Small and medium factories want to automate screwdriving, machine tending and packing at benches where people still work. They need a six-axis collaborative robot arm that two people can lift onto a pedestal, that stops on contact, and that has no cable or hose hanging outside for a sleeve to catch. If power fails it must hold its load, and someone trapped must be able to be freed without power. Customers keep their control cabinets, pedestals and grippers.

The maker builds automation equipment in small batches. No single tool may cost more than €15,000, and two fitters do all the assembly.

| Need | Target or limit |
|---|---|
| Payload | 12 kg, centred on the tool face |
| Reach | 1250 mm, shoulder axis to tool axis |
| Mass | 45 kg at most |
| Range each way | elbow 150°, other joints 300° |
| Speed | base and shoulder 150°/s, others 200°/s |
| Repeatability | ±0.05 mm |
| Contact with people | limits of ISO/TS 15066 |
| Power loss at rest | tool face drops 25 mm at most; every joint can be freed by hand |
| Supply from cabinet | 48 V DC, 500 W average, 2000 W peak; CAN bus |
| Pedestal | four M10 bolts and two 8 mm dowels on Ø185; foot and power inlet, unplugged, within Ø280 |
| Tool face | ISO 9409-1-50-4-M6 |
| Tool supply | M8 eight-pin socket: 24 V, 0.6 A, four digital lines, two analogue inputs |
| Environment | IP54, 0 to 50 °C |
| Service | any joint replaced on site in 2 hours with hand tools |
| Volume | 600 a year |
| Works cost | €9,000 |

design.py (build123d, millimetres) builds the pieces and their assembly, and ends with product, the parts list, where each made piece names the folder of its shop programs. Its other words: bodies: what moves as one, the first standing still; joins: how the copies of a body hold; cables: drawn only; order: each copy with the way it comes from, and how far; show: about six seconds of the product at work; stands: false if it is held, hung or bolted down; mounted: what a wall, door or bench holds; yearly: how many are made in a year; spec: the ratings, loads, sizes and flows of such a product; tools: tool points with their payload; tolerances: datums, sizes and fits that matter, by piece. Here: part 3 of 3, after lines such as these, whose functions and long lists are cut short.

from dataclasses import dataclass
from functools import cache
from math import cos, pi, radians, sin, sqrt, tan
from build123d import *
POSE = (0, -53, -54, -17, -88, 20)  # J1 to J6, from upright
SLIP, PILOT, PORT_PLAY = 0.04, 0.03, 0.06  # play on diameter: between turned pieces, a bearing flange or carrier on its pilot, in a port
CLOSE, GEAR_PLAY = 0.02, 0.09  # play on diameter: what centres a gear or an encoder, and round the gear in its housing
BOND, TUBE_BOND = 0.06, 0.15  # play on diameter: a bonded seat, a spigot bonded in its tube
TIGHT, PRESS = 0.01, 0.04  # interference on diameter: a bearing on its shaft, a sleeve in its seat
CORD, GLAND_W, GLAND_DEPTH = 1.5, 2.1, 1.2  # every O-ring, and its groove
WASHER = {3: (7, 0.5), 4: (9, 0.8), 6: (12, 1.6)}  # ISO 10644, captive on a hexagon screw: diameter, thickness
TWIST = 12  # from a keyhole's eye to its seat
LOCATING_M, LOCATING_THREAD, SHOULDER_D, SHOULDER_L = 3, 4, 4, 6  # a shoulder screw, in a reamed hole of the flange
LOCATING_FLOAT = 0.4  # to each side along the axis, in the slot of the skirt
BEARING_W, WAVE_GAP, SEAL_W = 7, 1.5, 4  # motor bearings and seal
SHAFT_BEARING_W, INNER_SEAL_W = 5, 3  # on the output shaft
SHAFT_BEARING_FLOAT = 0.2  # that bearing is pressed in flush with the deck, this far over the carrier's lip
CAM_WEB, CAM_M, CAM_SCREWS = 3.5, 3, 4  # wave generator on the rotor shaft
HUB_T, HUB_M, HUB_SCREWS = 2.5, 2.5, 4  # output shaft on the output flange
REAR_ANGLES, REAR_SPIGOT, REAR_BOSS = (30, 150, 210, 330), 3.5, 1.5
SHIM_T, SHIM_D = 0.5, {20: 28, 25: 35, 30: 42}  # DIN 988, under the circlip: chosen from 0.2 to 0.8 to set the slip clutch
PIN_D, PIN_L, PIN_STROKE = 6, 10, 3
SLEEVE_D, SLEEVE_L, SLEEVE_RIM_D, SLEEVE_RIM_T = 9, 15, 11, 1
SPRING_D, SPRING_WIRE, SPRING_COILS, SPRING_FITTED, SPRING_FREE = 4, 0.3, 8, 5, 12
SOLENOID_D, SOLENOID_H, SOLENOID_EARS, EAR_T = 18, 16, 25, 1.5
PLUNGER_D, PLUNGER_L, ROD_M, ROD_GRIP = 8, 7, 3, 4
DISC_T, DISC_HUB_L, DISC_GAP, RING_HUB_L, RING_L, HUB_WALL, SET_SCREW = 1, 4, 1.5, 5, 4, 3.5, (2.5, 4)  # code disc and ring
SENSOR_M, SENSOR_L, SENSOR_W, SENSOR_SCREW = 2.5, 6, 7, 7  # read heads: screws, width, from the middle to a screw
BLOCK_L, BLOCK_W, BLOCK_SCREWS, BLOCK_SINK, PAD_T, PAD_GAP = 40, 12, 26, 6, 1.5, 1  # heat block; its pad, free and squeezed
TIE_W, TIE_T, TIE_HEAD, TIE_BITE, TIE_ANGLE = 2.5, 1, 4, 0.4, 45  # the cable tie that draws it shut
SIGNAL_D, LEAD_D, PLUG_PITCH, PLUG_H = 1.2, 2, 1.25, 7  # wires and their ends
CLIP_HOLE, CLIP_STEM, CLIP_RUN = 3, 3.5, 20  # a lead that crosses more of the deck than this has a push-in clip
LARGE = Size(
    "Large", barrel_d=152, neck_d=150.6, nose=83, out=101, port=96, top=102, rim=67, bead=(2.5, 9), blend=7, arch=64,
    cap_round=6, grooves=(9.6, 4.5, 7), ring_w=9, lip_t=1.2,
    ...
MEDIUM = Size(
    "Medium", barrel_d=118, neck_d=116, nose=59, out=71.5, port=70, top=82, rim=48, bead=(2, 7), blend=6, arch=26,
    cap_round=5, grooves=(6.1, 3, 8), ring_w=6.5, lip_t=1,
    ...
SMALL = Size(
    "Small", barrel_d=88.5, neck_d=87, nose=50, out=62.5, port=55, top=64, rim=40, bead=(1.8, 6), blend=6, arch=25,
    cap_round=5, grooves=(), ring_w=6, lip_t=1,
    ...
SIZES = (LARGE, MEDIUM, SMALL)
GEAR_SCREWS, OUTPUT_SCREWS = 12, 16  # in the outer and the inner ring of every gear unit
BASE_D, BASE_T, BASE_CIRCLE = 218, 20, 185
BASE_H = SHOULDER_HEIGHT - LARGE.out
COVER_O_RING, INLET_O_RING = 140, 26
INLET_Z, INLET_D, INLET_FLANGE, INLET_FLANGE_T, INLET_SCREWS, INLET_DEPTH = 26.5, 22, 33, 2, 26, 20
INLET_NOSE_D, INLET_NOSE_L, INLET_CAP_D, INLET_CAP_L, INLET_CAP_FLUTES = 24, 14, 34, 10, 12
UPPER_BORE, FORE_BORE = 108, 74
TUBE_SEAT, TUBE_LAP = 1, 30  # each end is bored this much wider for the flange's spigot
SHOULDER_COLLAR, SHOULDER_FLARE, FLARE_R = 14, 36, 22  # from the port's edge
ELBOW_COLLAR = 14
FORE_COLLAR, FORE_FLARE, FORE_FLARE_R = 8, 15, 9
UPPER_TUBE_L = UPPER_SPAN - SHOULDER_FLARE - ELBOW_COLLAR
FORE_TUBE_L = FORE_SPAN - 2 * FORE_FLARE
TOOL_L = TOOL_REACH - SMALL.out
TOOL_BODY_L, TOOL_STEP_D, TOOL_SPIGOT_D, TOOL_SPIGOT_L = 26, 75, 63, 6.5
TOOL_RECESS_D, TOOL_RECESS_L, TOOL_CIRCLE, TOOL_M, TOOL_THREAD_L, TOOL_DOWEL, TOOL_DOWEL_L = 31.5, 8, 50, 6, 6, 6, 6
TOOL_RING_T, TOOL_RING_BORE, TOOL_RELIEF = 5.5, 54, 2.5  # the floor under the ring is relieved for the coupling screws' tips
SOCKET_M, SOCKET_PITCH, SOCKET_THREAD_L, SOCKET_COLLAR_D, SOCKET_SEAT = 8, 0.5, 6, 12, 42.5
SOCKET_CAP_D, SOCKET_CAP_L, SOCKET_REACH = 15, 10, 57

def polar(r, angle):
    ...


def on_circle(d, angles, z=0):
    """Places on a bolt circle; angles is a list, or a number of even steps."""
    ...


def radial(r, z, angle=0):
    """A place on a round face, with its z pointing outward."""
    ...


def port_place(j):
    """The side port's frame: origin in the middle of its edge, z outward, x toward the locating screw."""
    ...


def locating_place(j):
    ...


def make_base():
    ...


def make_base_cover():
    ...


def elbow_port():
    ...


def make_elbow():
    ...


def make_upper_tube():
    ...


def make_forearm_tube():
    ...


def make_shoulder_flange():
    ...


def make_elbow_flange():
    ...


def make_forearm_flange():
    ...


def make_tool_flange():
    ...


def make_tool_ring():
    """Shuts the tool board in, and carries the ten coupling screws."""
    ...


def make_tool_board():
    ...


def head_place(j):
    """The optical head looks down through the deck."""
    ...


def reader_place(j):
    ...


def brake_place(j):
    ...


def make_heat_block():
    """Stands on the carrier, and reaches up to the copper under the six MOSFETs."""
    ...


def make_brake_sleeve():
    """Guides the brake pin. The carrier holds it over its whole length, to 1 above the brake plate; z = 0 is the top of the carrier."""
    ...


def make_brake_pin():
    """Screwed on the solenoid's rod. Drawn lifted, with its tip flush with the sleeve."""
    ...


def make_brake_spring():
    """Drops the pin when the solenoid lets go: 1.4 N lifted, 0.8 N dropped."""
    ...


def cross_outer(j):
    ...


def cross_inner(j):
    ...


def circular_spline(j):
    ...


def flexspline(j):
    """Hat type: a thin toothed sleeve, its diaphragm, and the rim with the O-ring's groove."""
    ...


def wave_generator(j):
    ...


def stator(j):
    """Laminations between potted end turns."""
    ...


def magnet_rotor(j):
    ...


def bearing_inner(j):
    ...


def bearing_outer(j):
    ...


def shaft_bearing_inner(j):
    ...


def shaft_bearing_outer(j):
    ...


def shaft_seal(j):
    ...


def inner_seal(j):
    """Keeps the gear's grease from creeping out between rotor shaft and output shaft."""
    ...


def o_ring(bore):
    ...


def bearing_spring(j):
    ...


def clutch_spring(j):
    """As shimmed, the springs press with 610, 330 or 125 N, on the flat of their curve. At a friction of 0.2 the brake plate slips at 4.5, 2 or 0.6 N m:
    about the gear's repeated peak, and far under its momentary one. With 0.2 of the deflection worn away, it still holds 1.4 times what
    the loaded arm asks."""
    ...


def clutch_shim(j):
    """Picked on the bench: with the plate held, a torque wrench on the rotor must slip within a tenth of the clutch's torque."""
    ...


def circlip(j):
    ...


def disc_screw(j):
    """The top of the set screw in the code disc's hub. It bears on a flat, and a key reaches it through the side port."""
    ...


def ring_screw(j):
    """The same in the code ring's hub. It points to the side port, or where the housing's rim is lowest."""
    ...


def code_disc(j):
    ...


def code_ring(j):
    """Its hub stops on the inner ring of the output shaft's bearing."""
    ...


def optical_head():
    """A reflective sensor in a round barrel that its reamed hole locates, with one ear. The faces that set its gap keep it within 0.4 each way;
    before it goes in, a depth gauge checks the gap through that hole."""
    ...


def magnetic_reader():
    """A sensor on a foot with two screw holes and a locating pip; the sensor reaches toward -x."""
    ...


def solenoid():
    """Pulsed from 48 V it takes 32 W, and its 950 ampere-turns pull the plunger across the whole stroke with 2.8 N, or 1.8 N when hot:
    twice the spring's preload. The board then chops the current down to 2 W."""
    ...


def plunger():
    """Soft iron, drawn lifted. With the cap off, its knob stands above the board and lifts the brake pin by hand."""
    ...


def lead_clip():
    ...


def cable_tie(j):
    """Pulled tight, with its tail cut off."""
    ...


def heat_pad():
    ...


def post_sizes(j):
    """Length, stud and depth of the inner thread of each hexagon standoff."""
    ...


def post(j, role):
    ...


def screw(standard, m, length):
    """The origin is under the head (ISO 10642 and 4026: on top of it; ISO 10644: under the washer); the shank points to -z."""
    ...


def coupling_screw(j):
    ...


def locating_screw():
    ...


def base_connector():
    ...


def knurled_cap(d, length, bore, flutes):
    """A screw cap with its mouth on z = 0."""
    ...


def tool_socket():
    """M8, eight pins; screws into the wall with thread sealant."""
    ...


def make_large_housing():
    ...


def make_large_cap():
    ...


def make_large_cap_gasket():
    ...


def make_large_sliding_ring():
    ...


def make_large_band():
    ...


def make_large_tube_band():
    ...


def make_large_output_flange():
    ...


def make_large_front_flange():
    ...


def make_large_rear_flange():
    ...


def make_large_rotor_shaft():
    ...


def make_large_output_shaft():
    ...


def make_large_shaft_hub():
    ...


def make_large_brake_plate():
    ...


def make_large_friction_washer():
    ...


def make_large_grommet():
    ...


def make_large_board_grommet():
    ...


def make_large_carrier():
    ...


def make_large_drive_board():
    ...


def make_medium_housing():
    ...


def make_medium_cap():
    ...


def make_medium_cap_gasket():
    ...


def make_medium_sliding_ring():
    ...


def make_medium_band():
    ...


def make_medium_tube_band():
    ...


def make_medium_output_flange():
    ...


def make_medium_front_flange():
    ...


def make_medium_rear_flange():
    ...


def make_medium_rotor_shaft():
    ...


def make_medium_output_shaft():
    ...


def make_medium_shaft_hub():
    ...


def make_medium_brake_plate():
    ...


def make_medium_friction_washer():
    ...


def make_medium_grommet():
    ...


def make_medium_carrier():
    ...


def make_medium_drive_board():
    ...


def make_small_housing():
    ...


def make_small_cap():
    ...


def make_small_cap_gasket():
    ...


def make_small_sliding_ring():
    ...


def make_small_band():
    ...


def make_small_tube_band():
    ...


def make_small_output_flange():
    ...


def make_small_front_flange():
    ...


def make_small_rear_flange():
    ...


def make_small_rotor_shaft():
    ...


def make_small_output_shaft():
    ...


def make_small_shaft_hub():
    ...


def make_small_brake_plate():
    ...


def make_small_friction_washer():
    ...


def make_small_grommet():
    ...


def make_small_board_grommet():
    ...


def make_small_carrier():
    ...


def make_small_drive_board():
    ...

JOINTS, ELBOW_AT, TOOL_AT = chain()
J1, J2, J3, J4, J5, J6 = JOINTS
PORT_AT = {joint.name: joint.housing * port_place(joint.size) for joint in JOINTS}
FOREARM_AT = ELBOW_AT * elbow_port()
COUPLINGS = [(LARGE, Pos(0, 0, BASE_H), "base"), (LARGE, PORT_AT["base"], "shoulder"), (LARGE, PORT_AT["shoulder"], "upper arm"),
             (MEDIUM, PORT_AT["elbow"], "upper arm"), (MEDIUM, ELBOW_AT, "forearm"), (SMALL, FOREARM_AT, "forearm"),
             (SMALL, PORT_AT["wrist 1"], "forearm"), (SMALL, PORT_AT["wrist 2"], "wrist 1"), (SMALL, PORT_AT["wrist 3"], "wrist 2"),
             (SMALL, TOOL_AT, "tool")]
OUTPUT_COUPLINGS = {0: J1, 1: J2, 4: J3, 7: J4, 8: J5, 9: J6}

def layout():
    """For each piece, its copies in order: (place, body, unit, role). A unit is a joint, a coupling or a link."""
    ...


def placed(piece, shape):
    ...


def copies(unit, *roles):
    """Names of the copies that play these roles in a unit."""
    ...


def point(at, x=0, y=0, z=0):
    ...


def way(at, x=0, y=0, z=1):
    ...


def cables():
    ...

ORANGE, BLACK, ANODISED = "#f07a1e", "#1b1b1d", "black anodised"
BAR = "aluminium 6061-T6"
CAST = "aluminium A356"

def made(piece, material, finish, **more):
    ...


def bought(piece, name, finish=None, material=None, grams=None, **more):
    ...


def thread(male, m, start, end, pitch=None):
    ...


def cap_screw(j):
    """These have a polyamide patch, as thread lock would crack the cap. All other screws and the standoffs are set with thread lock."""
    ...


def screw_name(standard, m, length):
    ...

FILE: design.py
def module_pieces(j):
    n, pick = j.name, lambda *three: three[SIZES.index(j)]
    # the gear is greased, and its circular spline is bedded in liquid gasket on the output flange
    gear = f"strain wave gear unit SHG-{j.gear}-{j.ratio - 1}-2SO, size {j.gear}, with crossed roller bearing {j.cross[0]}x{j.gear_d}x{j.cross[1]}"
    motor = f"frameless brushless torque motor {j.stator_d} x {j.stack}, 48 V, {pick(3.3, 1.9, 0.7)} N m, with Hall sensors"
    bearing = "BEARING 6805" if j is SMALL else f"ball bearing {j.bearing}-2RS {j.shaft_d}x{j.bearing_d}x{BEARING_W}"
    spring = "{4} nested disc springs for ball bearings {0}x{1}x{2}, free height {3}".format(*j.disc_spring)
    (coupling_m, coupling_l), (lines, poles) = j.coupling_screw, j.code_marks
    set_thread = lambda at: [thread(False, SET_SCREW[0], at.position, (at * Pos(0, 0, -SET_SCREW[1])).position)]
    m = j.output_screw[0]
    ring_threads = [thread(False, m, p.position, p.position + (0, 0, 2.5 * m)) for p in on_circle(j.output_circle, OUTPUT_SCREWS, j.z_inner)]
    rows = [
        made(f"{n} housing", CAST, ORANGE + " paint", inside="aluminium"), made(f"{n} cap", "PC-ABS V0", BLACK + " plastic"),
        made(f"{n} cap gasket", "foam", "black rubber"), made(f"{n} sliding ring", "acetal (POM)", BLACK + " plastic"),
        made(f"{n} band", "rubber NBR", ORANGE + " rubber"), made(f"{n} tube band", "rubber NBR", BLACK + " rubber"),
        made(f"{n} output flange", BAR, ANODISED), made(f"{n} front flange", BAR, "aluminium"), made(f"{n} rear flange", BAR, "aluminium"),
        made(f"{n} rotor shaft", "steel C45", "steel"), made(f"{n} output shaft", "steel C45", "steel"), made(f"{n} shaft hub", BAR, "aluminium"),
        made(f"{n} brake plate", "steel C45", "blackened steel"), made(f"{n} friction washer", "phosphor bronze", "bronze"),
        made(f"{n} carrier", BAR, "aluminium"), made(f"{n} drive board", "FR4", "green plastic"), made(f"{n} grommet", "rubber NBR", "black rubber"),
        bought(f"{n} flexspline", gear, "steel", "steel", pick(230, 115, 50)), bought(f"{n} circular spline", gear, "steel", "steel", pick(410, 180, 65)),
        bought(f"{n} wave generator", gear, "steel", "steel", pick(400, 170, 60)),
        bought(f"{n} cross roller outer ring", gear, "blackened steel", "steel", pick(1220, 580, 270)),
        bought(f"{n} cross roller inner ring", gear, "steel", "steel", pick(580, 250, 120), threads=ring_threads),
        bought(f"{n} stator", motor, "copper", "steel", pick(1450, 580, 190)),
        bought(f"{n} magnet rotor", motor, "dark grey paint", "steel", pick(520, 165, 45)),
        bought(f"{n} bearing inner ring", bearing, "steel", "steel"), bought(f"{n} bearing outer ring", bearing, "steel", "steel"),
        bought(f"{n} shaft seal", f"radial shaft seal {j.shaft_d}x{j.seal_d}x{SEAL_W} NBR", "black rubber", "rubber NBR"),
        bought(f"{n} O-ring", f"ORING {j.o_ring}x{CORD}", material="rubber NBR"),
        bought(f"{n} bearing wave washer", f"wave spring washer for {j.bearing}", "blackened steel", "spring steel", flexible=True),
        bought(f"{n} inner seal", f"radial shaft seal {j.tube[0]}x{j.inner_seal_d}x{INNER_SEAL_W} NBR", "black rubber", "rubber NBR"),
        *(bought(f"{n} shaft bearing {part} ring", f"BEARING {j.shaft_bearing[0]}", "steel", "steel") for part in ("inner", "outer")),
        bought(f"{n} disc spring", spring, "blackened steel", "spring steel"),
        bought(f"{n} clutch shim", f"shim ring DIN 988 {j.brake_d}x{SHIM_D[j.brake_d]}x{SHIM_T}", "steel", "steel"),
        bought(f"{n} circlip", f"circlip DIN 471 {j.brake_d}", "blackened steel", "spring steel", flexible=True),
        bought(f"{n} optical code disc", f"reflective incremental encoder disc {j.disc_d} on a set-screw hub, {lines} lines at a pitch of {2 * pi * j.head_r / lines:.2f}",
               "chrome", "aluminium", threads=set_thread(disc_screw(j))),
        bought(f"{n} magnetic code ring",
               f"absolute encoder magnet ring {j.tube[0]}x{j.code_ring_d} on a set-screw hub, {poles} poles at a pitch of {pi * j.code_ring_d / poles:.2f}",
               "dark grey paint", "steel", threads=set_thread(ring_screw(j))),
        bought(f"{n} carrier screw", screw_name("ISO4762", j.post_m, j.carrier_screw)),
        bought(f"{n} gear screw", screw_name(j.gear_head, *j.gear_screw)), bought(f"{n} output screw", screw_name("ISO4762", *j.output_screw)),
        bought(f"{n} rear screw", screw_name("ISO4762", *j.rear_screw)), bought(f"{n} cap screw", screw_name(*cap_screw(j))),
        bought(f"{n} coupling screw", f"hexagon screw with captive washer ISO 10644 M{coupling_m}x{coupling_l}, class 10.9", "blackened steel", "steel",
               threads=[thread(True, coupling_m, (0, 0, 0), (0, 0, WASHER[coupling_m][1] - coupling_l))])]
    if j is not MEDIUM:
        rows += [made(f"{n} black band", "rubber NBR", BLACK + " rubber"), made(f"{n} board grommet", "rubber NBR", "black rubber"),
                 bought(f"{n} cable tie", f"cable tie 100x{TIE_W}, heat-stabilised polyamide", "white plastic", "PA6", flexible=True)]
    for role, (length, stud, deep) in post_sizes(j).items():
        threads = [thread(True, j.post_m, (0, 0, 0), (0, 0, -stud)), thread(False, j.post_m, (0, 0, length), (0, 0, length - deep))]
        rows.append(bought(f"{n} {role}", f"hexagon standoff M{j.post_m}x{length}, male-female", "nickel", "steel", threads=threads))
    return rows


def pieces():
    nose = SOCKET_REACH - SOCKET_SEAT - 2
    solenoid_name = f"tubular push-pull solenoid {SOLENOID_D}x{SOLENOID_H}, stroke {PIN_STROKE}, 12 V 2 W, 32 W pulsed"
    rows = [
        made("Base", CAST, BLACK + " paint"), made("Base cover", "aluminium 5052-H32", ANODISED), made("Elbow", CAST, ORANGE + " paint"),
        *(made(piece, BAR, ORANGE + " paint") for piece in ("Upper tube", "Forearm tube", "Shoulder flange", "Elbow flange", "Forearm flange")),
        made("Tool flange", BAR, ANODISED), made("Tool ring", BAR, ANODISED), made("Tool board", "FR4", "green plastic"),
        made("Brake sleeve", "steel C45", "steel"), made("Brake pin", "steel C45", "steel"), made("Brake spring", "spring steel", "steel"),
        made("Heat block", BAR, "aluminium"), bought("Heat pad", f"thermal pad {BLOCK_L}x{BLOCK_W}x{PAD_T}, 3 W/mK, insulating", "grey rubber", "silicone"),
        bought("Brake solenoid", solenoid_name, "zinc steel", "steel", 24),
        bought("Brake plunger", solenoid_name, "nickel", "steel", 5, threads=[thread(True, ROD_M, (0, 0, 1 - SPRING_FITTED), (0, 0, -SPRING_FITTED - ROD_GRIP))]),
        bought("Optical head", "reflective optical encoder read head, 5 V, with index, for a line pitch of 0.08 and a gap of 1 to 2", "black plastic", "PBT-GF30", 2),
        bought("Magnetic reader", "absolute magnetic encoder read head, 3.3 V, 19 bit, with non-volatile turn counter, for a pole pitch of 1.57",
               "green plastic", "PBT-GF30", 2),
        bought("Lead clip", f"push-in cable clip for a {LEAD_D} mm lead and a {CLIP_HOLE} mm hole, polyamide", "white plastic", "PA6", flexible=True),
        bought("Locating screw", f"button head shoulder screw {SHOULDER_D}x{SHOULDER_L}, M{LOCATING_M}", "steel", "steel",
               threads=[thread(True, LOCATING_M, (0, 0, -SHOULDER_L), (0, 0, -SHOULDER_L - LOCATING_THREAD))]),
        bought("Base connector", "power inlet, round flange connector for 48 V DC 50 A and CAN, IP67", "nickel", "zinc", 60,
               threads=[thread(True, INLET_NOSE_D, (0, 0, INLET_FLANGE_T + 2), (0, 0, INLET_NOSE_L), 1.5)]),
        bought("Connector cap", "screw cap M24x1.5 for the round connector", "nickel", "aluminium", 14,
               threads=[thread(False, INLET_NOSE_D, (0, 0, 0), (0, 0, INLET_CAP_L - 2), 1.5)]),
        bought("Cover O-ring", f"ORING {COVER_O_RING}x{CORD}", material="rubber NBR"),
        bought("Connector O-ring", f"ORING {INLET_O_RING}x{CORD}", material="rubber NBR"),
        bought("Tool socket", "M8 panel socket, 8 pins, 24 V 1.5 A", "nickel", "brass", 7,
               threads=[thread(True, SOCKET_M, (0, 0, 0), (0, 0, -SOCKET_THREAD_L), SOCKET_PITCH), thread(True, SOCKET_M, (0, 0, 4), (0, 0, nose), 1)]),
        bought("Socket cap", "screw cap M8x1 for the socket", "nickel", "aluminium", 3, threads=[thread(False, SOCKET_M, (0, 0, 0), (0, 0, SOCKET_CAP_L - 2), 1)]),
        *(bought(piece, screw_name(*size)) for piece, size in SCREWS.items()),
        *(row for j in SIZES for row in module_pieces(j))]
    return {piece: entry for row in rows for piece, entry in row.items()}


SCREWS = {"Cam screw": ("ISO4762", CAM_M, 8), "Hub screw": ("ISO10642", HUB_M, 6), "Sensor screw": ("ISO4762", SENSOR_M, SENSOR_L),
          "Set screw": ("ISO4026", *SET_SCREW), "Heat block screw": ("ISO4762", 3, 16), "Cover screw": ("ISO7380", 3, 8), "Connector screw": ("ISO7380", 3, 8),
          "Tool ring screw": ("ISO10642", 3, 10), "Tool board screw": ("ISO4762", SENSOR_M, 6)}


# ---------------------------------------------------------------- joins, joints and order of assembly
def module_joins(joint):
    pairs = [("stator", "housing", "glue"), ("magnet rotor", "rotor shaft", "glue"), ("output shaft", "shaft hub", "glue"),
             ("cap gasket", "housing", "glue"), ("heat pad", "heat block", "glue"), ("bearing inner ring", "rotor shaft", "press"),
             ("shaft seal", "front flange", "press"), ("inner seal", "rotor shaft", "press"), ("shaft bearing outer ring", "carrier", "press"),
             ("brake sleeve", "carrier", "press"), ("band", "cross roller outer ring", "press"), ("grommet", "output shaft", "press"),
             ("board grommet", "drive board", "press"), ("cable tie", "board grommet", "tie"), ("lead clip", "carrier", "press")]
    front, rear, front_seat, rear_seat = copies(joint.name, "bearing outer ring", "front flange", "rear flange")
    # retaining compound fixes the outer rings where the wave washer has preloaded them
    singles = [[front, front_seat, "glue"], [rear, rear_seat, "glue"]]
    return singles + [[a, b, how] for one, other, how in pairs for a in copies(joint.name, one) for b in copies(joint.name, other)]


def step(names, at, direction=(0, 0, 1), travel=40):
    return {"put": names, "from": way(at, *direction), "travel": travel}


def group(name, steps):
    return {"group": name, "steps": steps}


def module_steps(joint):
    """Builds one module on the bench, all but its cap."""
    j, own = joint.size, lambda *roles: copies(joint.name, *roles)
    far = j.out + j.top + 40
    front = lambda names, travel=far: step(names, joint.housing, (0, 0, -1), travel)
    rear = lambda names, travel=far: step(names, joint.housing, (0, 0, 1), travel)
    aside = lambda name, *steps: group(f"{joint.name} {name}", list(steps))
    built = lambda name: [f"@{joint.name} {name}"]
    inner, outer, washers, sets = (own(role) for role in ("bearing inner ring", "bearing outer ring", "friction washer", "set screw"))
    cooling = [rear(own(role)) for role in ("heat block", "heat block screw", "heat pad") if j.block_y]
    return [
        {"put": own("housing")}, front(own("stator")), rear(own("rear flange")), rear(own("rear screw")), front(own("bearing wave washer")),
        aside("rotor", {"put": own("rotor shaft")}, front(own("magnet rotor")), front([inner[0], outer[0]]), rear([inner[1], outer[1]])),
        front(built("rotor")),
        aside("front flange", {"put": own("front flange")}, front(own("shaft seal"))), front(built("front flange")), front(own("O-ring")),
        front(own("flexspline", "circular spline", "wave generator", "cross roller outer ring", "cross roller inner ring")),
        front(own("gear screw")), front(own("cam screw")), front(own("sliding ring")), front(own("output flange")), front(own("output screw")),
        aside("output shaft", {"put": own("shaft hub")}, rear(own("output shaft")), front(own("grommet"))), front(built("output shaft")), front(own("hub screw")),
        rear(own("inner seal")), rear(own("disc spring")), rear(washers[:1]), rear(own("brake plate")), rear(washers[1:]), rear(own("clutch shim")),
        rear(own("circlip")), rear(own("optical code disc")), step(sets[:1], joint.housing * disc_screw(j), travel=8),
        aside("carrier", {"put": own("carrier")}, rear(own("brake sleeve")), rear(own("shaft bearing inner ring", "shaft bearing outer ring"))),
        rear(built("carrier")), rear(own("carrier screw")), rear(own("optical head")),
        rear(own("magnetic code ring")), step(sets[1:], joint.housing * ring_screw(j), travel=8), rear(own("magnetic reader")),
        aside("brake", {"put": own("brake solenoid", "brake plunger")}, front(own("brake spring")), front(own("brake pin"))), rear(built("brake")),
        rear(own("sensor screw")), rear(own("lead clip")), *cooling, rear(own("board post")),
        rear(own("drive board")), rear(own("board grommet")), {"put": own("cable tie"), "in_place": "tied"}, rear(own("cap post"))]


def coupling_screws(k):
    return step(copies(k, "coupling screw"), COUPLINGS[k][1])


def coupled(k, name, port_moves):
    """The keyholes pass over heads and washers, a twist locks them, and the locating screw sets the angle. An open-ended spanner, laid on
    the port's edge, then tightens the ten screws through the gap, and the band closes it."""
    j, at, _ = COUPLINGS[k]
    side, unit = -1 if port_moves else 1, OUTPUT_COUPLINGS[k].name if k in OUTPUT_COUPLINGS else k
    return [{**step([f"@{name}"], at, (0, 0, side), 60), "turn": {"at": point(at), "axis": way(at), "angle": -side * TWIST}},
            step(copies(k, "locating screw"), at, (1, 0, 0)), {"put": copies(unit, "band"), "in_place": "opened"}]


def order():
    link, floor = lambda *names: copies("link", *names), Location()
    module = lambda joint, k: group(joint.name + " module", module_steps(joint) + [coupling_screws(k)])
    # while the epoxy sets, a fixture holds the two flanges of a tube in line by their pilots and their reamed locating holes
    tube = lambda name, at, first, pipe, last: group(name, [{"put": [first]}, step([pipe], at, travel=60), step([last], at, travel=60)])
    steps = [
        {"put": link("Base")}, *(step(link(name), floor, (1, 0, 0)) for name in ("Connector O-ring", "Base connector", "Connector screw", "Connector cap")),
        *(step(link(name), floor, (0, 0, -1)) for name in ("Cover O-ring", "Base cover", "Cover screw")), coupling_screws(0),
        module(J1, 1), *coupled(0, "base module", False), module(J2, 2), *coupled(1, "shoulder module", False),
        tube("upper tube", PORT_AT["shoulder"], "Shoulder flange-1", "Upper tube-1", "Elbow flange-1"), *coupled(2, "upper tube", False),
        module(J3, 3), *coupled(3, "elbow module", True),
        group("elbow bend", [{"put": link("Elbow")}, coupling_screws(4), coupling_screws(5)]), *coupled(4, "elbow bend", True),
        tube("forearm", FOREARM_AT, "Forearm flange-1", "Forearm tube-1", "Forearm flange-2"), *coupled(5, "forearm", False),
        *(s for joint, k in ((J4, 6), (J5, 7), (J6, 8)) for s in (module(joint, k), *coupled(k, joint.name + " module", True))),
        group("tool end", [{"put": link("Tool flange")}, *(step(link(name), TOOL_AT, (-1, 0, 0)) for name in ("Tool socket", "Socket cap")),
                           *(step(link(name), TOOL_AT) for name in ("Tool board", "Tool board screw", "Tool ring", "Tool ring screw")), coupling_screws(9)]),
        *coupled(9, "tool end", True)]
    return steps + [step(copies(joint.name, role), joint.housing, travel=70) for joint in JOINTS for role in ("cap gasket", "cap", "cap screw")]


def motion():
    """Joints, gear couples, drives, and the brake pins with their stops and springs. The six axes have no hard stops: the controller limits them."""
    words = {"joints": [], "couples": [], "drives": [], "stops": [], "springs": []}
    for joint, angle in zip(JOINTS, POSE):
        j, name, own = joint.size, joint.name, lambda *roles: copies(joint.name, *roles)
        on_output = joint in (J1, J2)
        fixed, moving = (joint.output_body, joint.housing_body)[::1 if on_output else -1]
        axis = {"at": point(joint.housing, z=j.z_inner + j.cross[1] / 2), "axis": way(joint.housing)}
        brake = joint.housing * brake_place(j)
        words["joints"] += [
            {"name": name, "type": "hinge", "on": fixed, "moves": moving, **axis, "range": [-joint.swing - angle, joint.swing - angle]},
            {"name": name + " rotor", "type": "hinge", "on": joint.housing_body, "moves": name + " rotor", **axis},
            # The disc spring holds the brake plate to the rotor. No drive works this hinge: it slips only if the pin stops the plate at speed.
            {"name": name + " slip clutch", "type": "hinge", "on": name + " rotor", "moves": name + " brake plate", **axis,
             "holds_by": [own("friction washer")[1], *own("brake plate")]},
            {"name": name + " brake", "type": "slide", "on": joint.housing_body, "moves": name + " brake pin", "at": point(brake),
             "axis": way(brake, z=-1), "range": [0, PIN_STROKE], "holds_by": own("brake solenoid", "brake plunger")}]
        words["couples"].append({"follows": name + " rotor", "drive": name, "ratio": -j.ratio if on_output else j.ratio,
                                 "between": own("wave generator", "flexspline" if on_output else "circular spline"), "unit": True})
        rated, peak = j.torque
        words["drives"].append({"joint": name, "by": own("stator", "magnet rotor"), "rated": rated, "peak": peak, "speed": joint.speed, "brake": True})
        words["stops"] += [{"joint": name + " brake", "at": end, "between": own("brake plunger", "brake solenoid")} for end in (0, PIN_STROKE)]
        words["springs"].append({"copy": own("brake spring")[0], "from": [name + " brake pin", point(brake, z=-SPRING_FITTED)],
                                 "to": [joint.housing_body, point(brake)]})
    return words

def tolerances():
    """Pilots, seats and standard faces that are held closer than the rest, and the faces that set the encoder's gap and the brake plate's room."""
    seat = lambda d, z, size, at=Location(): {"at": point(at, 0, d / 2, z), "size": size}
    hole = lambda at, depth, size: {"at": point(at, z=-depth), "size": size}
    spot = lambda d, z, at=Location(): point(at, *polar(d / 2, 105), z)  # on a face, between its holes
    level = lambda d, z, place, at=Location(): {"at": spot(d, z, at), "place": place}
    port = lambda j, at, ring_t=0: [seat(j.gear_d, -j.skirt / 2, "H7", at), level(j.gear_d - 2, -j.skirt - ring_t, 0.1, at),
                                    hole(at * locating_place(j) * Pos(LOCATING_FLOAT + SHOULDER_D / 2, 0), 1, "H8")]
    flange = lambda j: [seat(j.gear_d - PORT_PLAY, j.z_locating, "js7"), hole(radial(j.gear_d / 2, j.z_locating), 1, "H7")]
    spigot = lambda bore, z: [seat(bore + TUBE_SEAT - TUBE_BOND, z + TUBE_LAP / 2, "js8")]
    bored = lambda bore, length: [seat(bore + TUBE_SEAT, z, "JS8") for z in (TUBE_LAP / 2, length - TUBE_LAP / 2)]
    table = {"Base": [*({"at": point(at), "size": [0, 0.02]} for at in on_circle(BASE_CIRCLE, (90, 270), BASE_T / 2)), *port(LARGE, Pos(0, 0, BASE_H))],
             "Elbow": port(MEDIUM, Location()) + port(SMALL, elbow_port()),
             "Shoulder flange": flange(LARGE) + spigot(UPPER_BORE, SHOULDER_FLARE), "Elbow flange": flange(MEDIUM) + spigot(UPPER_BORE, ELBOW_COLLAR),
             "Forearm flange": flange(SMALL) + spigot(FORE_BORE, FORE_FLARE),
             "Upper tube": bored(UPPER_BORE, UPPER_TUBE_L), "Forearm tube": bored(FORE_BORE, FORE_TUBE_L),
             "Tool flange": [seat(TOOL_RECESS_D, 4 - TOOL_L, "H7"), seat(TOOL_SPIGOT_D, 4 - TOOL_L, [-0.03, 0]),
                             {"at": [-TOOL_CIRCLE / 2, 0, 3 - TOOL_L], "size": "H7"}, *port(SMALL, Location(), TOOL_RING_T)],
             "Tool ring": [seat(SMALL.gear_d - SLIP, TOOL_RING_T / 2, "js7"), level(TOOL_RING_BORE + 4, TOOL_RING_T, 0.05)],
             "Brake sleeve": [seat(SLEEVE_D + PRESS, -SLEEVE_L / 2, "js7"), seat(PIN_D + 0.1, -SLEEVE_L / 2, "H7")],
             "Brake pin": [seat(PIN_D, -SPRING_FITTED - PIN_L / 2, "h7")]}
    datums = {}
    for j in SIZES:
        bearing_seat = lambda z: seat(j.bearing_d + 2 * TIGHT, z + BEARING_W / 2, "JS6")
        datums |= {
            f"{j.name} housing": [spot(j.gear_d - 2, j.z_shoulder), spot(j.gear_d + GEAR_PLAY, j.z_gear)],
            f"{j.name} front flange": [spot(j.gear_d - 2, j.z_shoulder), spot(j.gear_d + GEAR_PLAY - PILOT, j.z_gear + j.front_t / 2)],
            f"{j.name} rear flange": [spot(j.deck_d - 4, j.z_rear_seat), spot(j.step_d - PILOT, j.z_rear_bearing + 2)],
            f"{j.name} rotor shaft": [spot(j.shaft_d + 1.5, j.z_front_bearing + BEARING_W), spot(j.shaft_d + TIGHT, j.z_front_bearing + BEARING_W / 2)],
            f"{j.name} carrier": [spot(j.guard_d + 3, j.z_rear), spot(j.guard_d, j.z_rear + 1)]}
        table |= {
            f"{j.name} housing": [seat(j.gear_d + GEAR_PLAY, j.z_gear, "JS7"), seat(j.stator_d + BOND, j.z_stack + 2, "JS8"),
                                  seat(j.step_d, j.z_rear_bearing, "JS7"), level(j.deck_d - 4, j.z_rear_seat, 0.05), *port(j, port_place(j))],
            f"{j.name} front flange": [seat(j.gear_d + GEAR_PLAY - PILOT, j.z_gear + j.front_t / 2, "h6"), bearing_seat(j.z_front_bearing),
                                       seat(j.flex_rim_d - CLOSE, j.z_gear - j.gear_spigot / 2, "js6"), seat(j.seal_d, j.z_front_bearing - SEAL_W, "H8"),
                                       level(j.bearing_d - 3, j.z_front_bearing, 0.03)],
            f"{j.name} rear flange": [seat(j.step_d - PILOT, j.z_rear_bearing + 2, "js6"), bearing_seat(j.z_rear_bearing),
                                      seat(j.guard_d - PILOT, j.z_rear + REAR_BOSS / 2, "js7"), level(j.guard_d + 3, j.z_rear, 0.05),
                                      level(j.guard_d - 3, j.z_rear + REAR_BOSS, 0.05)],
            f"{j.name} output flange": [seat(j.spline[0] + SLIP, (j.pilot[1] - j.pilot[0]) / 2, "JS7"), seat(j.hub_sleeve, -j.skirt / 2, "JS7"), *flange(j)],
            f"{j.name} rotor shaft": [seat(j.inner_seal_d, j.z_shaft_end - INNER_SEAL_W / 2, "H8"), seat(j.magnet[0] - BOND, j.z_stack + 2, "js7"),
                                      seat(j.brake_d - SLIP, j.z_shaft_end - DISC_HUB_L / 2, "js6"), level(j.brake_d - 2, j.z_shaft_end, 0.05),
                                      level(j.brake_d + 2, j.z_brake, 0.05), level(j.brake_d - 0.5, j.z_clip + j.clip_t, 0.05),
                                      *(seat(j.shaft_d + TIGHT, z + BEARING_W / 2, "js5") for z in (j.z_front_bearing, j.z_rear_bearing))],
            f"{j.name} output shaft": [seat(j.tube_d, j.z_carrier, "js5")],
            f"{j.name} shaft hub": [seat(j.hub_sleeve - SLIP, j.z_face + 2, "js7"), seat(j.tube_d + SLIP, j.z_face + 2, "JS7")],
            f"{j.name} carrier": [seat(j.guard_d, j.z_rear + 1, "JS7"), seat(j.shaft_bearing[1] - TIGHT, j.z_shaft_bearing + 2, "JS6"),
                                  level(j.shaft_bearing[1] - 1.5, j.z_shaft_bearing - SHAFT_BEARING_FLOAT, 0.05),
                                  level(j.deck_d - 4, j.z_deck, 0.05), level(j.guard_d - 2, j.z_deck - SLEEVE_L, 0.05),
                                  *(hole(at, 2, "H7") for at in (brake_place(j), head_place(j), reader_place(j)))]}
    return {piece: {"general": "ISO 2768-mK", **({"datums": datums[piece]} if piece in datums else {}), "features": features} for piece, features in table.items()}


def bodies():
    table = {"base": []}
    for piece, rows in layout().items():
        for k, (_, body, *_) in enumerate(rows, 1):
            table.setdefault(body, []).append(f"{piece}-{k}")
    return table


if __name__ == "__main__":
    assembly = Compound(children=[
        *placed("Base", make_base()),  # Base
        *placed("Base cover", make_base_cover()),  # Base cover
        *placed("Shoulder flange", make_shoulder_flange()),  # Shoulder flange
        *placed("Upper tube", make_upper_tube()),  # Upper tube
        *placed("Elbow flange", make_elbow_flange()),  # Elbow flange
        *placed("Elbow", make_elbow()),  # Elbow
        *placed("Forearm flange", make_forearm_flange()),  # Forearm flange
        *placed("Forearm tube", make_forearm_tube()),  # Forearm tube
        *placed("Tool flange", make_tool_flange()),  # Tool flange
        *placed("Tool ring", make_tool_ring()),  # Tool ring
        *placed("Tool board", make_tool_board()),  # Tool board
        *placed("Brake sleeve", make_brake_sleeve()),  # Brake sleeve
        *placed("Brake pin", make_brake_pin()),  # Brake pin
        *placed("Brake spring", make_brake_spring()),  # Brake spring
        *placed("Heat block", make_heat_block()),  # Heat block
        *placed("Large housing", make_large_housing()),  # Large housing
        *placed("Large cap", make_large_cap()),  # Large cap
        *placed("Large cap gasket", make_large_cap_gasket()),  # Large cap gasket
        *placed("Large sliding ring", make_large_sliding_ring()),  # Large sliding ring
        *placed("Large band", make_large_band()),  # Large band
        *placed("Large black band", make_large_band()),  # Large black band
        *placed("Large tube band", make_large_tube_band()),  # Large tube band
        *placed("Large output flange", make_large_output_flange()),  # Large output flange
        *placed("Large front flange", make_large_front_flange()),  # Large front flange
        *placed("Large rear flange", make_large_rear_flange()),  # Large rear flange
        *placed("Large rotor shaft", make_large_rotor_shaft()),  # Large rotor shaft
        *placed("Large output shaft", make_large_output_shaft()),  # Large output shaft
        *placed("Large shaft hub", make_large_shaft_hub()),  # Large shaft hub
        *placed("Large brake plate", make_large_brake_plate()),  # Large brake plate
        *placed("Large friction washer", make_large_friction_washer()),  # Large friction washer
        *placed("Large grommet", make_large_grommet()),  # Large grommet
        *placed("Large board grommet", make_large_board_grommet()),  # Large board grommet
        *placed("Large carrier", make_large_carrier()),  # Large carrier
        *placed("Large drive board", make_large_drive_board()),  # Large drive board
        *placed("Large flexspline", flexspline(LARGE)),  # Large flexspline
        *placed("Large circular spline", circular_spline(LARGE)),  # Large circular spline
        *placed("Large wave generator", wave_generator(LARGE)),  # Large wave generator
        *placed("Large cross roller outer ring", cross_outer(LARGE)),  # Large cross roller outer ring
        *placed("Large cross roller inner ring", cross_inner(LARGE)),  # Large cross roller inner ring
        *placed("Large stator", stator(LARGE)),  # Large stator
        *placed("Large magnet rotor", magnet_rotor(LARGE)),  # Large magnet rotor
        *placed("Large bearing inner ring", bearing_inner(LARGE)),  # Large bearing inner ring
        *placed("Large bearing outer ring", bearing_outer(LARGE)),  # Large bearing outer ring
        *placed("Large shaft seal", shaft_seal(LARGE)),  # Large shaft seal
        *placed("Large O-ring", o_ring(LARGE.o_ring)),  # Large O-ring
        *placed("Large bearing wave washer", bearing_spring(LARGE)),  # Large bearing wave washer
        *placed("Large disc spring", clutch_spring(LARGE)),  # Large disc spring
        *placed("Large clutch shim", clutch_shim(LARGE)),  # Large clutch shim
        *placed("Large circlip", circlip(LARGE)),  # Large circlip
        *placed("Large inner seal", inner_seal(LARGE)),  # Large inner seal
        *placed("Large shaft bearing inner ring", shaft_bearing_inner(LARGE)),  # Large shaft bearing inner ring
        *placed("Large shaft bearing outer ring", shaft_bearing_outer(LARGE)),  # Large shaft bearing outer ring
        *placed("Large optical code disc", code_disc(LARGE)),  # Large optical code disc
        *placed("Large magnetic code ring", code_ring(LARGE)),  # Large magnetic code ring
        *placed("Large cable tie", cable_tie(LARGE)),  # Large cable tie
        *placed("Large carrier screw", screw("ISO4762", LARGE.post_m, LARGE.carrier_screw)),  # Large carrier screw
        *placed("Large board post", post(LARGE, "board post")),  # Large board post
        *placed("Large cap post", post(LARGE, "cap post")),  # Large cap post
        *placed("Large gear screw", screw(LARGE.gear_head, *LARGE.gear_screw)),  # Large gear screw
        *placed("Large output screw", screw("ISO4762", *LARGE.output_screw)),  # Large output screw
        *placed("Large rear screw", screw("ISO4762", *LARGE.rear_screw)),  # Large rear screw
        *placed("Large cap screw", screw(*cap_screw(LARGE))),  # Large cap screw
        *placed("Large coupling screw", coupling_screw(LARGE)),  # Large coupling screw
        *placed("Medium housing", make_medium_housing()),  # Medium housing
        *placed("Medium cap", make_medium_cap()),  # Medium cap
        *placed("Medium cap gasket", make_medium_cap_gasket()),  # Medium cap gasket
        *placed("Medium sliding ring", make_medium_sliding_ring()),  # Medium sliding ring
        *placed("Medium band", make_medium_band()),  # Medium band
        *placed("Medium tube band", make_medium_tube_band()),  # Medium tube band
        *placed("Medium output flange", make_medium_output_flange()),  # Medium output flange
        *placed("Medium front flange", make_medium_front_flange()),  # Medium front flange
        *placed("Medium rear flange", make_medium_rear_flange()),  # Medium rear flange
        *placed("Medium rotor shaft", make_medium_rotor_shaft()),  # Medium rotor shaft
        *placed("Medium output shaft", make_medium_output_shaft()),  # Medium output shaft
        *placed("Medium shaft hub", make_medium_shaft_hub()),  # Medium shaft hub
        *placed("Medium brake plate", make_medium_brake_plate()),  # Medium brake plate
        *placed("Medium friction washer", make_medium_friction_washer()),  # Medium friction washer
        *placed("Medium grommet", make_medium_grommet()),  # Medium grommet
        *placed("Medium carrier", make_medium_carrier()),  # Medium carrier
        *placed("Medium drive board", make_medium_drive_board()),  # Medium drive board
        *placed("Medium flexspline", flexspline(MEDIUM)),  # Medium flexspline
        *placed("Medium circular spline", circular_spline(MEDIUM)),  # Medium circular spline
        *placed("Medium wave generator", wave_generator(MEDIUM)),  # Medium wave generator
        *placed("Medium cross roller outer ring", cross_outer(MEDIUM)),  # Medium cross roller outer ring
        *placed("Medium cross roller inner ring", cross_inner(MEDIUM)),  # Medium cross roller inner ring
        *placed("Medium stator", stator(MEDIUM)),  # Medium stator
        *placed("Medium magnet rotor", magnet_rotor(MEDIUM)),  # Medium magnet rotor
        *placed("Medium bearing inner ring", bearing_inner(MEDIUM)),  # Medium bearing inner ring
        *placed("Medium bearing outer ring", bearing_outer(MEDIUM)),  # Medium bearing outer ring
        *placed("Medium shaft seal", shaft_seal(MEDIUM)),  # Medium shaft seal
        *placed("Medium O-ring", o_ring(MEDIUM.o_ring)),  # Medium O-ring
        *placed("Medium bearing wave washer", bearing_spring(MEDIUM)),  # Medium bearing wave washer
        *placed("Medium disc spring", clutch_spring(MEDIUM)),  # Medium disc spring
        *placed("Medium clutch shim", clutch_shim(MEDIUM)),  # Medium clutch shim
        *placed("Medium circlip", circlip(MEDIUM)),  # Medium circlip
        *placed("Medium inner seal", inner_seal(MEDIUM)),  # Medium inner seal
        *placed("Medium shaft bearing inner ring", shaft_bearing_inner(MEDIUM)),  # Medium shaft bearing inner ring
        *placed("Medium shaft bearing outer ring", shaft_bearing_outer(MEDIUM)),  # Medium shaft bearing outer ring
        *placed("Medium optical code disc", code_disc(MEDIUM)),  # Medium optical code disc
        *placed("Medium magnetic code ring", code_ring(MEDIUM)),  # Medium magnetic code ring
        *placed("Medium carrier screw", screw("ISO4762", MEDIUM.post_m, MEDIUM.carrier_screw)),  # Medium carrier screw
        *placed("Medium board post", post(MEDIUM, "board post")),  # Medium board post
        *placed("Medium cap post", post(MEDIUM, "cap post")),  # Medium cap post
        *placed("Medium gear screw", screw(MEDIUM.gear_head, *MEDIUM.gear_screw)),  # Medium gear screw
        *placed("Medium output screw", screw("ISO4762", *MEDIUM.output_screw)),  # Medium output screw
        *placed("Medium rear screw", screw("ISO4762", *MEDIUM.rear_screw)),  # Medium rear screw
        *placed("Medium cap screw", screw(*cap_screw(MEDIUM))),  # Medium cap screw
        *placed("Medium coupling screw", coupling_screw(MEDIUM)),  # Medium coupling screw
        *placed("Small housing", make_small_housing()),  # Small housing
        *placed("Small cap", make_small_cap()),  # Small cap
        *placed("Small cap gasket", make_small_cap_gasket()),  # Small cap gasket
        *placed("Small sliding ring", make_small_sliding_ring()),  # Small sliding ring
        *placed("Small band", make_small_band()),  # Small band
        *placed("Small black band", make_small_band()),  # Small black band
        *placed("Small tube band", make_small_tube_band()),  # Small tube band
        *placed("Small output flange", make_small_output_flange()),  # Small output flange
        *placed("Small front flange", make_small_front_flange()),  # Small front flange
        *placed("Small rear flange", make_small_rear_flange()),  # Small rear flange
        *placed("Small rotor shaft", make_small_rotor_shaft()),  # Small rotor shaft
        *placed("Small output shaft", make_small_output_shaft()),  # Small output shaft
        *placed("Small shaft hub", make_small_shaft_hub()),  # Small shaft hub
        *placed("Small brake plate", make_small_brake_plate()),  # Small brake plate
        *placed("Small friction washer", make_small_friction_washer()),  # Small friction washer
        *placed("Small grommet", make_small_grommet()),  # Small grommet
        *placed("Small board grommet", make_small_board_grommet()),  # Small board grommet
        *placed("Small carrier", make_small_carrier()),  # Small carrier
        *placed("Small drive board", make_small_drive_board()),  # Small drive board
        *placed("Small flexspline", flexspline(SMALL)),  # Small flexspline
        *placed("Small circular spline", circular_spline(SMALL)),  # Small circular spline
        *placed("Small wave generator", wave_generator(SMALL)),  # Small wave generator
        *placed("Small cross roller outer ring", cross_outer(SMALL)),  # Small cross roller outer ring
        *placed("Small cross roller inner ring", cross_inner(SMALL)),  # Small cross roller inner ring
        *placed("Small stator", stator(SMALL)),  # Small stator
        *placed("Small magnet rotor", magnet_rotor(SMALL)),  # Small magnet rotor
        *placed("Small bearing inner ring", bearing_inner(SMALL)),  # Small bearing inner ring
        *placed("Small bearing outer ring", bearing_outer(SMALL)),  # Small bearing outer ring
        *placed("Small shaft seal", shaft_seal(SMALL)),  # Small shaft seal
        *placed("Small O-ring", o_ring(SMALL.o_ring)),  # Small O-ring
        *placed("Small bearing wave washer", bearing_spring(SMALL)),  # Small bearing wave washer
        *placed("Small disc spring", clutch_spring(SMALL)),  # Small disc spring
        *placed("Small clutch shim", clutch_shim(SMALL)),  # Small clutch shim
        *placed("Small circlip", circlip(SMALL)),  # Small circlip
        *placed("Small inner seal", inner_seal(SMALL)),  # Small inner seal
        *placed("Small shaft bearing inner ring", shaft_bearing_inner(SMALL)),  # Small shaft bearing inner ring
        *placed("Small shaft bearing outer ring", shaft_bearing_outer(SMALL)),  # Small shaft bearing outer ring
        *placed("Small optical code disc", code_disc(SMALL)),  # Small optical code disc
        *placed("Small magnetic code ring", code_ring(SMALL)),  # Small magnetic code ring
        *placed("Small cable tie", cable_tie(SMALL)),  # Small cable tie
        *placed("Small carrier screw", screw("ISO4762", SMALL.post_m, SMALL.carrier_screw)),  # Small carrier screw
        *placed("Small board post", post(SMALL, "board post")),  # Small board post
        *placed("Small cap post", post(SMALL, "cap post")),  # Small cap post
        *placed("Small gear screw", screw(SMALL.gear_head, *SMALL.gear_screw)),  # Small gear screw
        *placed("Small output screw", screw("ISO4762", *SMALL.output_screw)),  # Small output screw
        *placed("Small rear screw", screw("ISO4762", *SMALL.rear_screw)),  # Small rear screw
        *placed("Small cap screw", screw(*cap_screw(SMALL))),  # Small cap screw
        *placed("Small coupling screw", coupling_screw(SMALL)),  # Small coupling screw
        *placed("Brake solenoid", solenoid()),  # Brake solenoid
        *placed("Brake plunger", plunger()),  # Brake plunger
        *placed("Optical head", optical_head()),  # Optical head
        *placed("Magnetic reader", magnetic_reader()),  # Magnetic reader
        *placed("Lead clip", lead_clip()),  # Lead clip
        *placed("Heat pad", heat_pad()),  # Heat pad
        *placed("Heat block screw", screw(*SCREWS["Heat block screw"])),  # Heat block screw
        *placed("Set screw", screw(*SCREWS["Set screw"])),  # Set screw
        *placed("Cover O-ring", o_ring(COVER_O_RING)),  # Cover O-ring
        *placed("Connector O-ring", o_ring(INLET_O_RING)),  # Connector O-ring
        *placed("Base connector", base_connector()),  # Base connector
        *placed("Connector cap", knurled_cap(INLET_CAP_D, INLET_CAP_L, INLET_NOSE_D, INLET_CAP_FLUTES)),  # Connector cap
        *placed("Tool socket", tool_socket()),  # Tool socket
        *placed("Socket cap", knurled_cap(SOCKET_CAP_D, SOCKET_CAP_L, SOCKET_M, 16)),  # Socket cap
        *placed("Cam screw", screw(*SCREWS["Cam screw"])),  # Cam screw
        *placed("Hub screw", screw(*SCREWS["Hub screw"])),  # Hub screw
        *placed("Sensor screw", screw(*SCREWS["Sensor screw"])),  # Sensor screw
        *placed("Locating screw", locating_screw()),  # Locating screw
        *placed("Cover screw", screw(*SCREWS["Cover screw"])),  # Cover screw
        *placed("Connector screw", screw(*SCREWS["Connector screw"])),  # Connector screw
        *placed("Tool ring screw", screw(*SCREWS["Tool ring screw"])),  # Tool ring screw
        *placed("Tool board screw", screw(*SCREWS["Tool board screw"])),  # Tool board screw
    ])

product = {
    "name": "Six-axis collaborative robot arm, 12 kg at 1250 mm",
    "yearly": 600,
    "pieces": pieces(),
    "bodies": bodies(),
    "joins": [*(join for joint in JOINTS for join in module_joins(joint)),
              ["Shoulder flange-1", "Upper tube-1", "glue"], ["Elbow flange-1", "Upper tube-1", "glue"],
              ["Forearm flange-1", "Forearm tube-1", "glue"], ["Forearm flange-2", "Forearm tube-1", "glue"]],
    **motion(),
    "tolerances": tolerances(),
    # 12 kg on the flange at 1250 take nearly all of the shoulder's rated torque: 11 kg with the load's centre 100 beyond the flange, 10 kg at 200.
    "tools": [{"on": "Tool flange-1", "at": point(TOOL_AT, z=-TOOL_L), "payload_kg": 12}],
    # Rails. 48 V DC from the cabinet through the base connector: 10 A on average, 42 A at peak. The red and black wires pass it from board
    #   to board: 42 A in 4 mm2 on bolted terminals as far as the shoulder, 24 A in 2.5 mm2 to the elbow, 15 A in 1.5 mm2 beyond.
    #   The blue and white pair is the CAN bus. Each drive board makes 12 V (gate drivers, 0.3 A), 5 V (Hall sensors and optical head, 0.1 A)
    #   and 3.3 V (controller and magnetic reader, 0.2 A). The tool board makes 24 V, 0.8 A for the tool socket, and 3.3 V.
    # Each motor: three phase wires to the bridge on its own drive board, and a Hall cable to that board's controller. A phase carries
    #   23, 16 or 5.5 A at rated torque, and 38, 24 or 8 A for a second at peak, on plugs for 46, 26 and 10 A.
    # Each encoder: a cable to its socket on the board. Each brake solenoid: a lead to the board's low-side switch, 0.7 A from 48 V for 50 ms.
    # Fuse, braking resistor and the stop button's contactors are in the cabinet. The button has the drives stop the arm, then cuts the 48 V,
    #   and the brake pins drop.
    "cables": cables(),
    "order": order(),
    "show": [
        {"move": {"shoulder": -8, "elbow": -14, "wrist 1": -22}, "seconds": 1},
        {"move": {"shoulder": 25, "elbow": -15, "wrist 1": 10}, "seconds": 1},
        {"move": {"base": 100, "shoulder": 30, "elbow": -40, "wrist 1": -10, "wrist 2": 88}, "seconds": 1.5},
        {"move": {"shoulder": 10, "elbow": -25, "wrist 1": -15, "wrist 3": -370}, "seconds": 1.7},
        {"move": {"base": 0, "shoulder": 0, "elbow": 0, "wrist 1": 0, "wrist 2": 0, "wrist 3": 0}, "seconds": 1.7}],
    "stands": False,
    "mounted": ["Base-1"],
    "spec": {"grams": 40000, "volts": 48, "watts": 500, "ip": 54, "celsius": [0, 50],
             "mates": [["Base-1", f"PCD {BASE_CIRCLE}"], ["Tool flange-1", f"PCD {TOOL_CIRCLE}"]]},
}
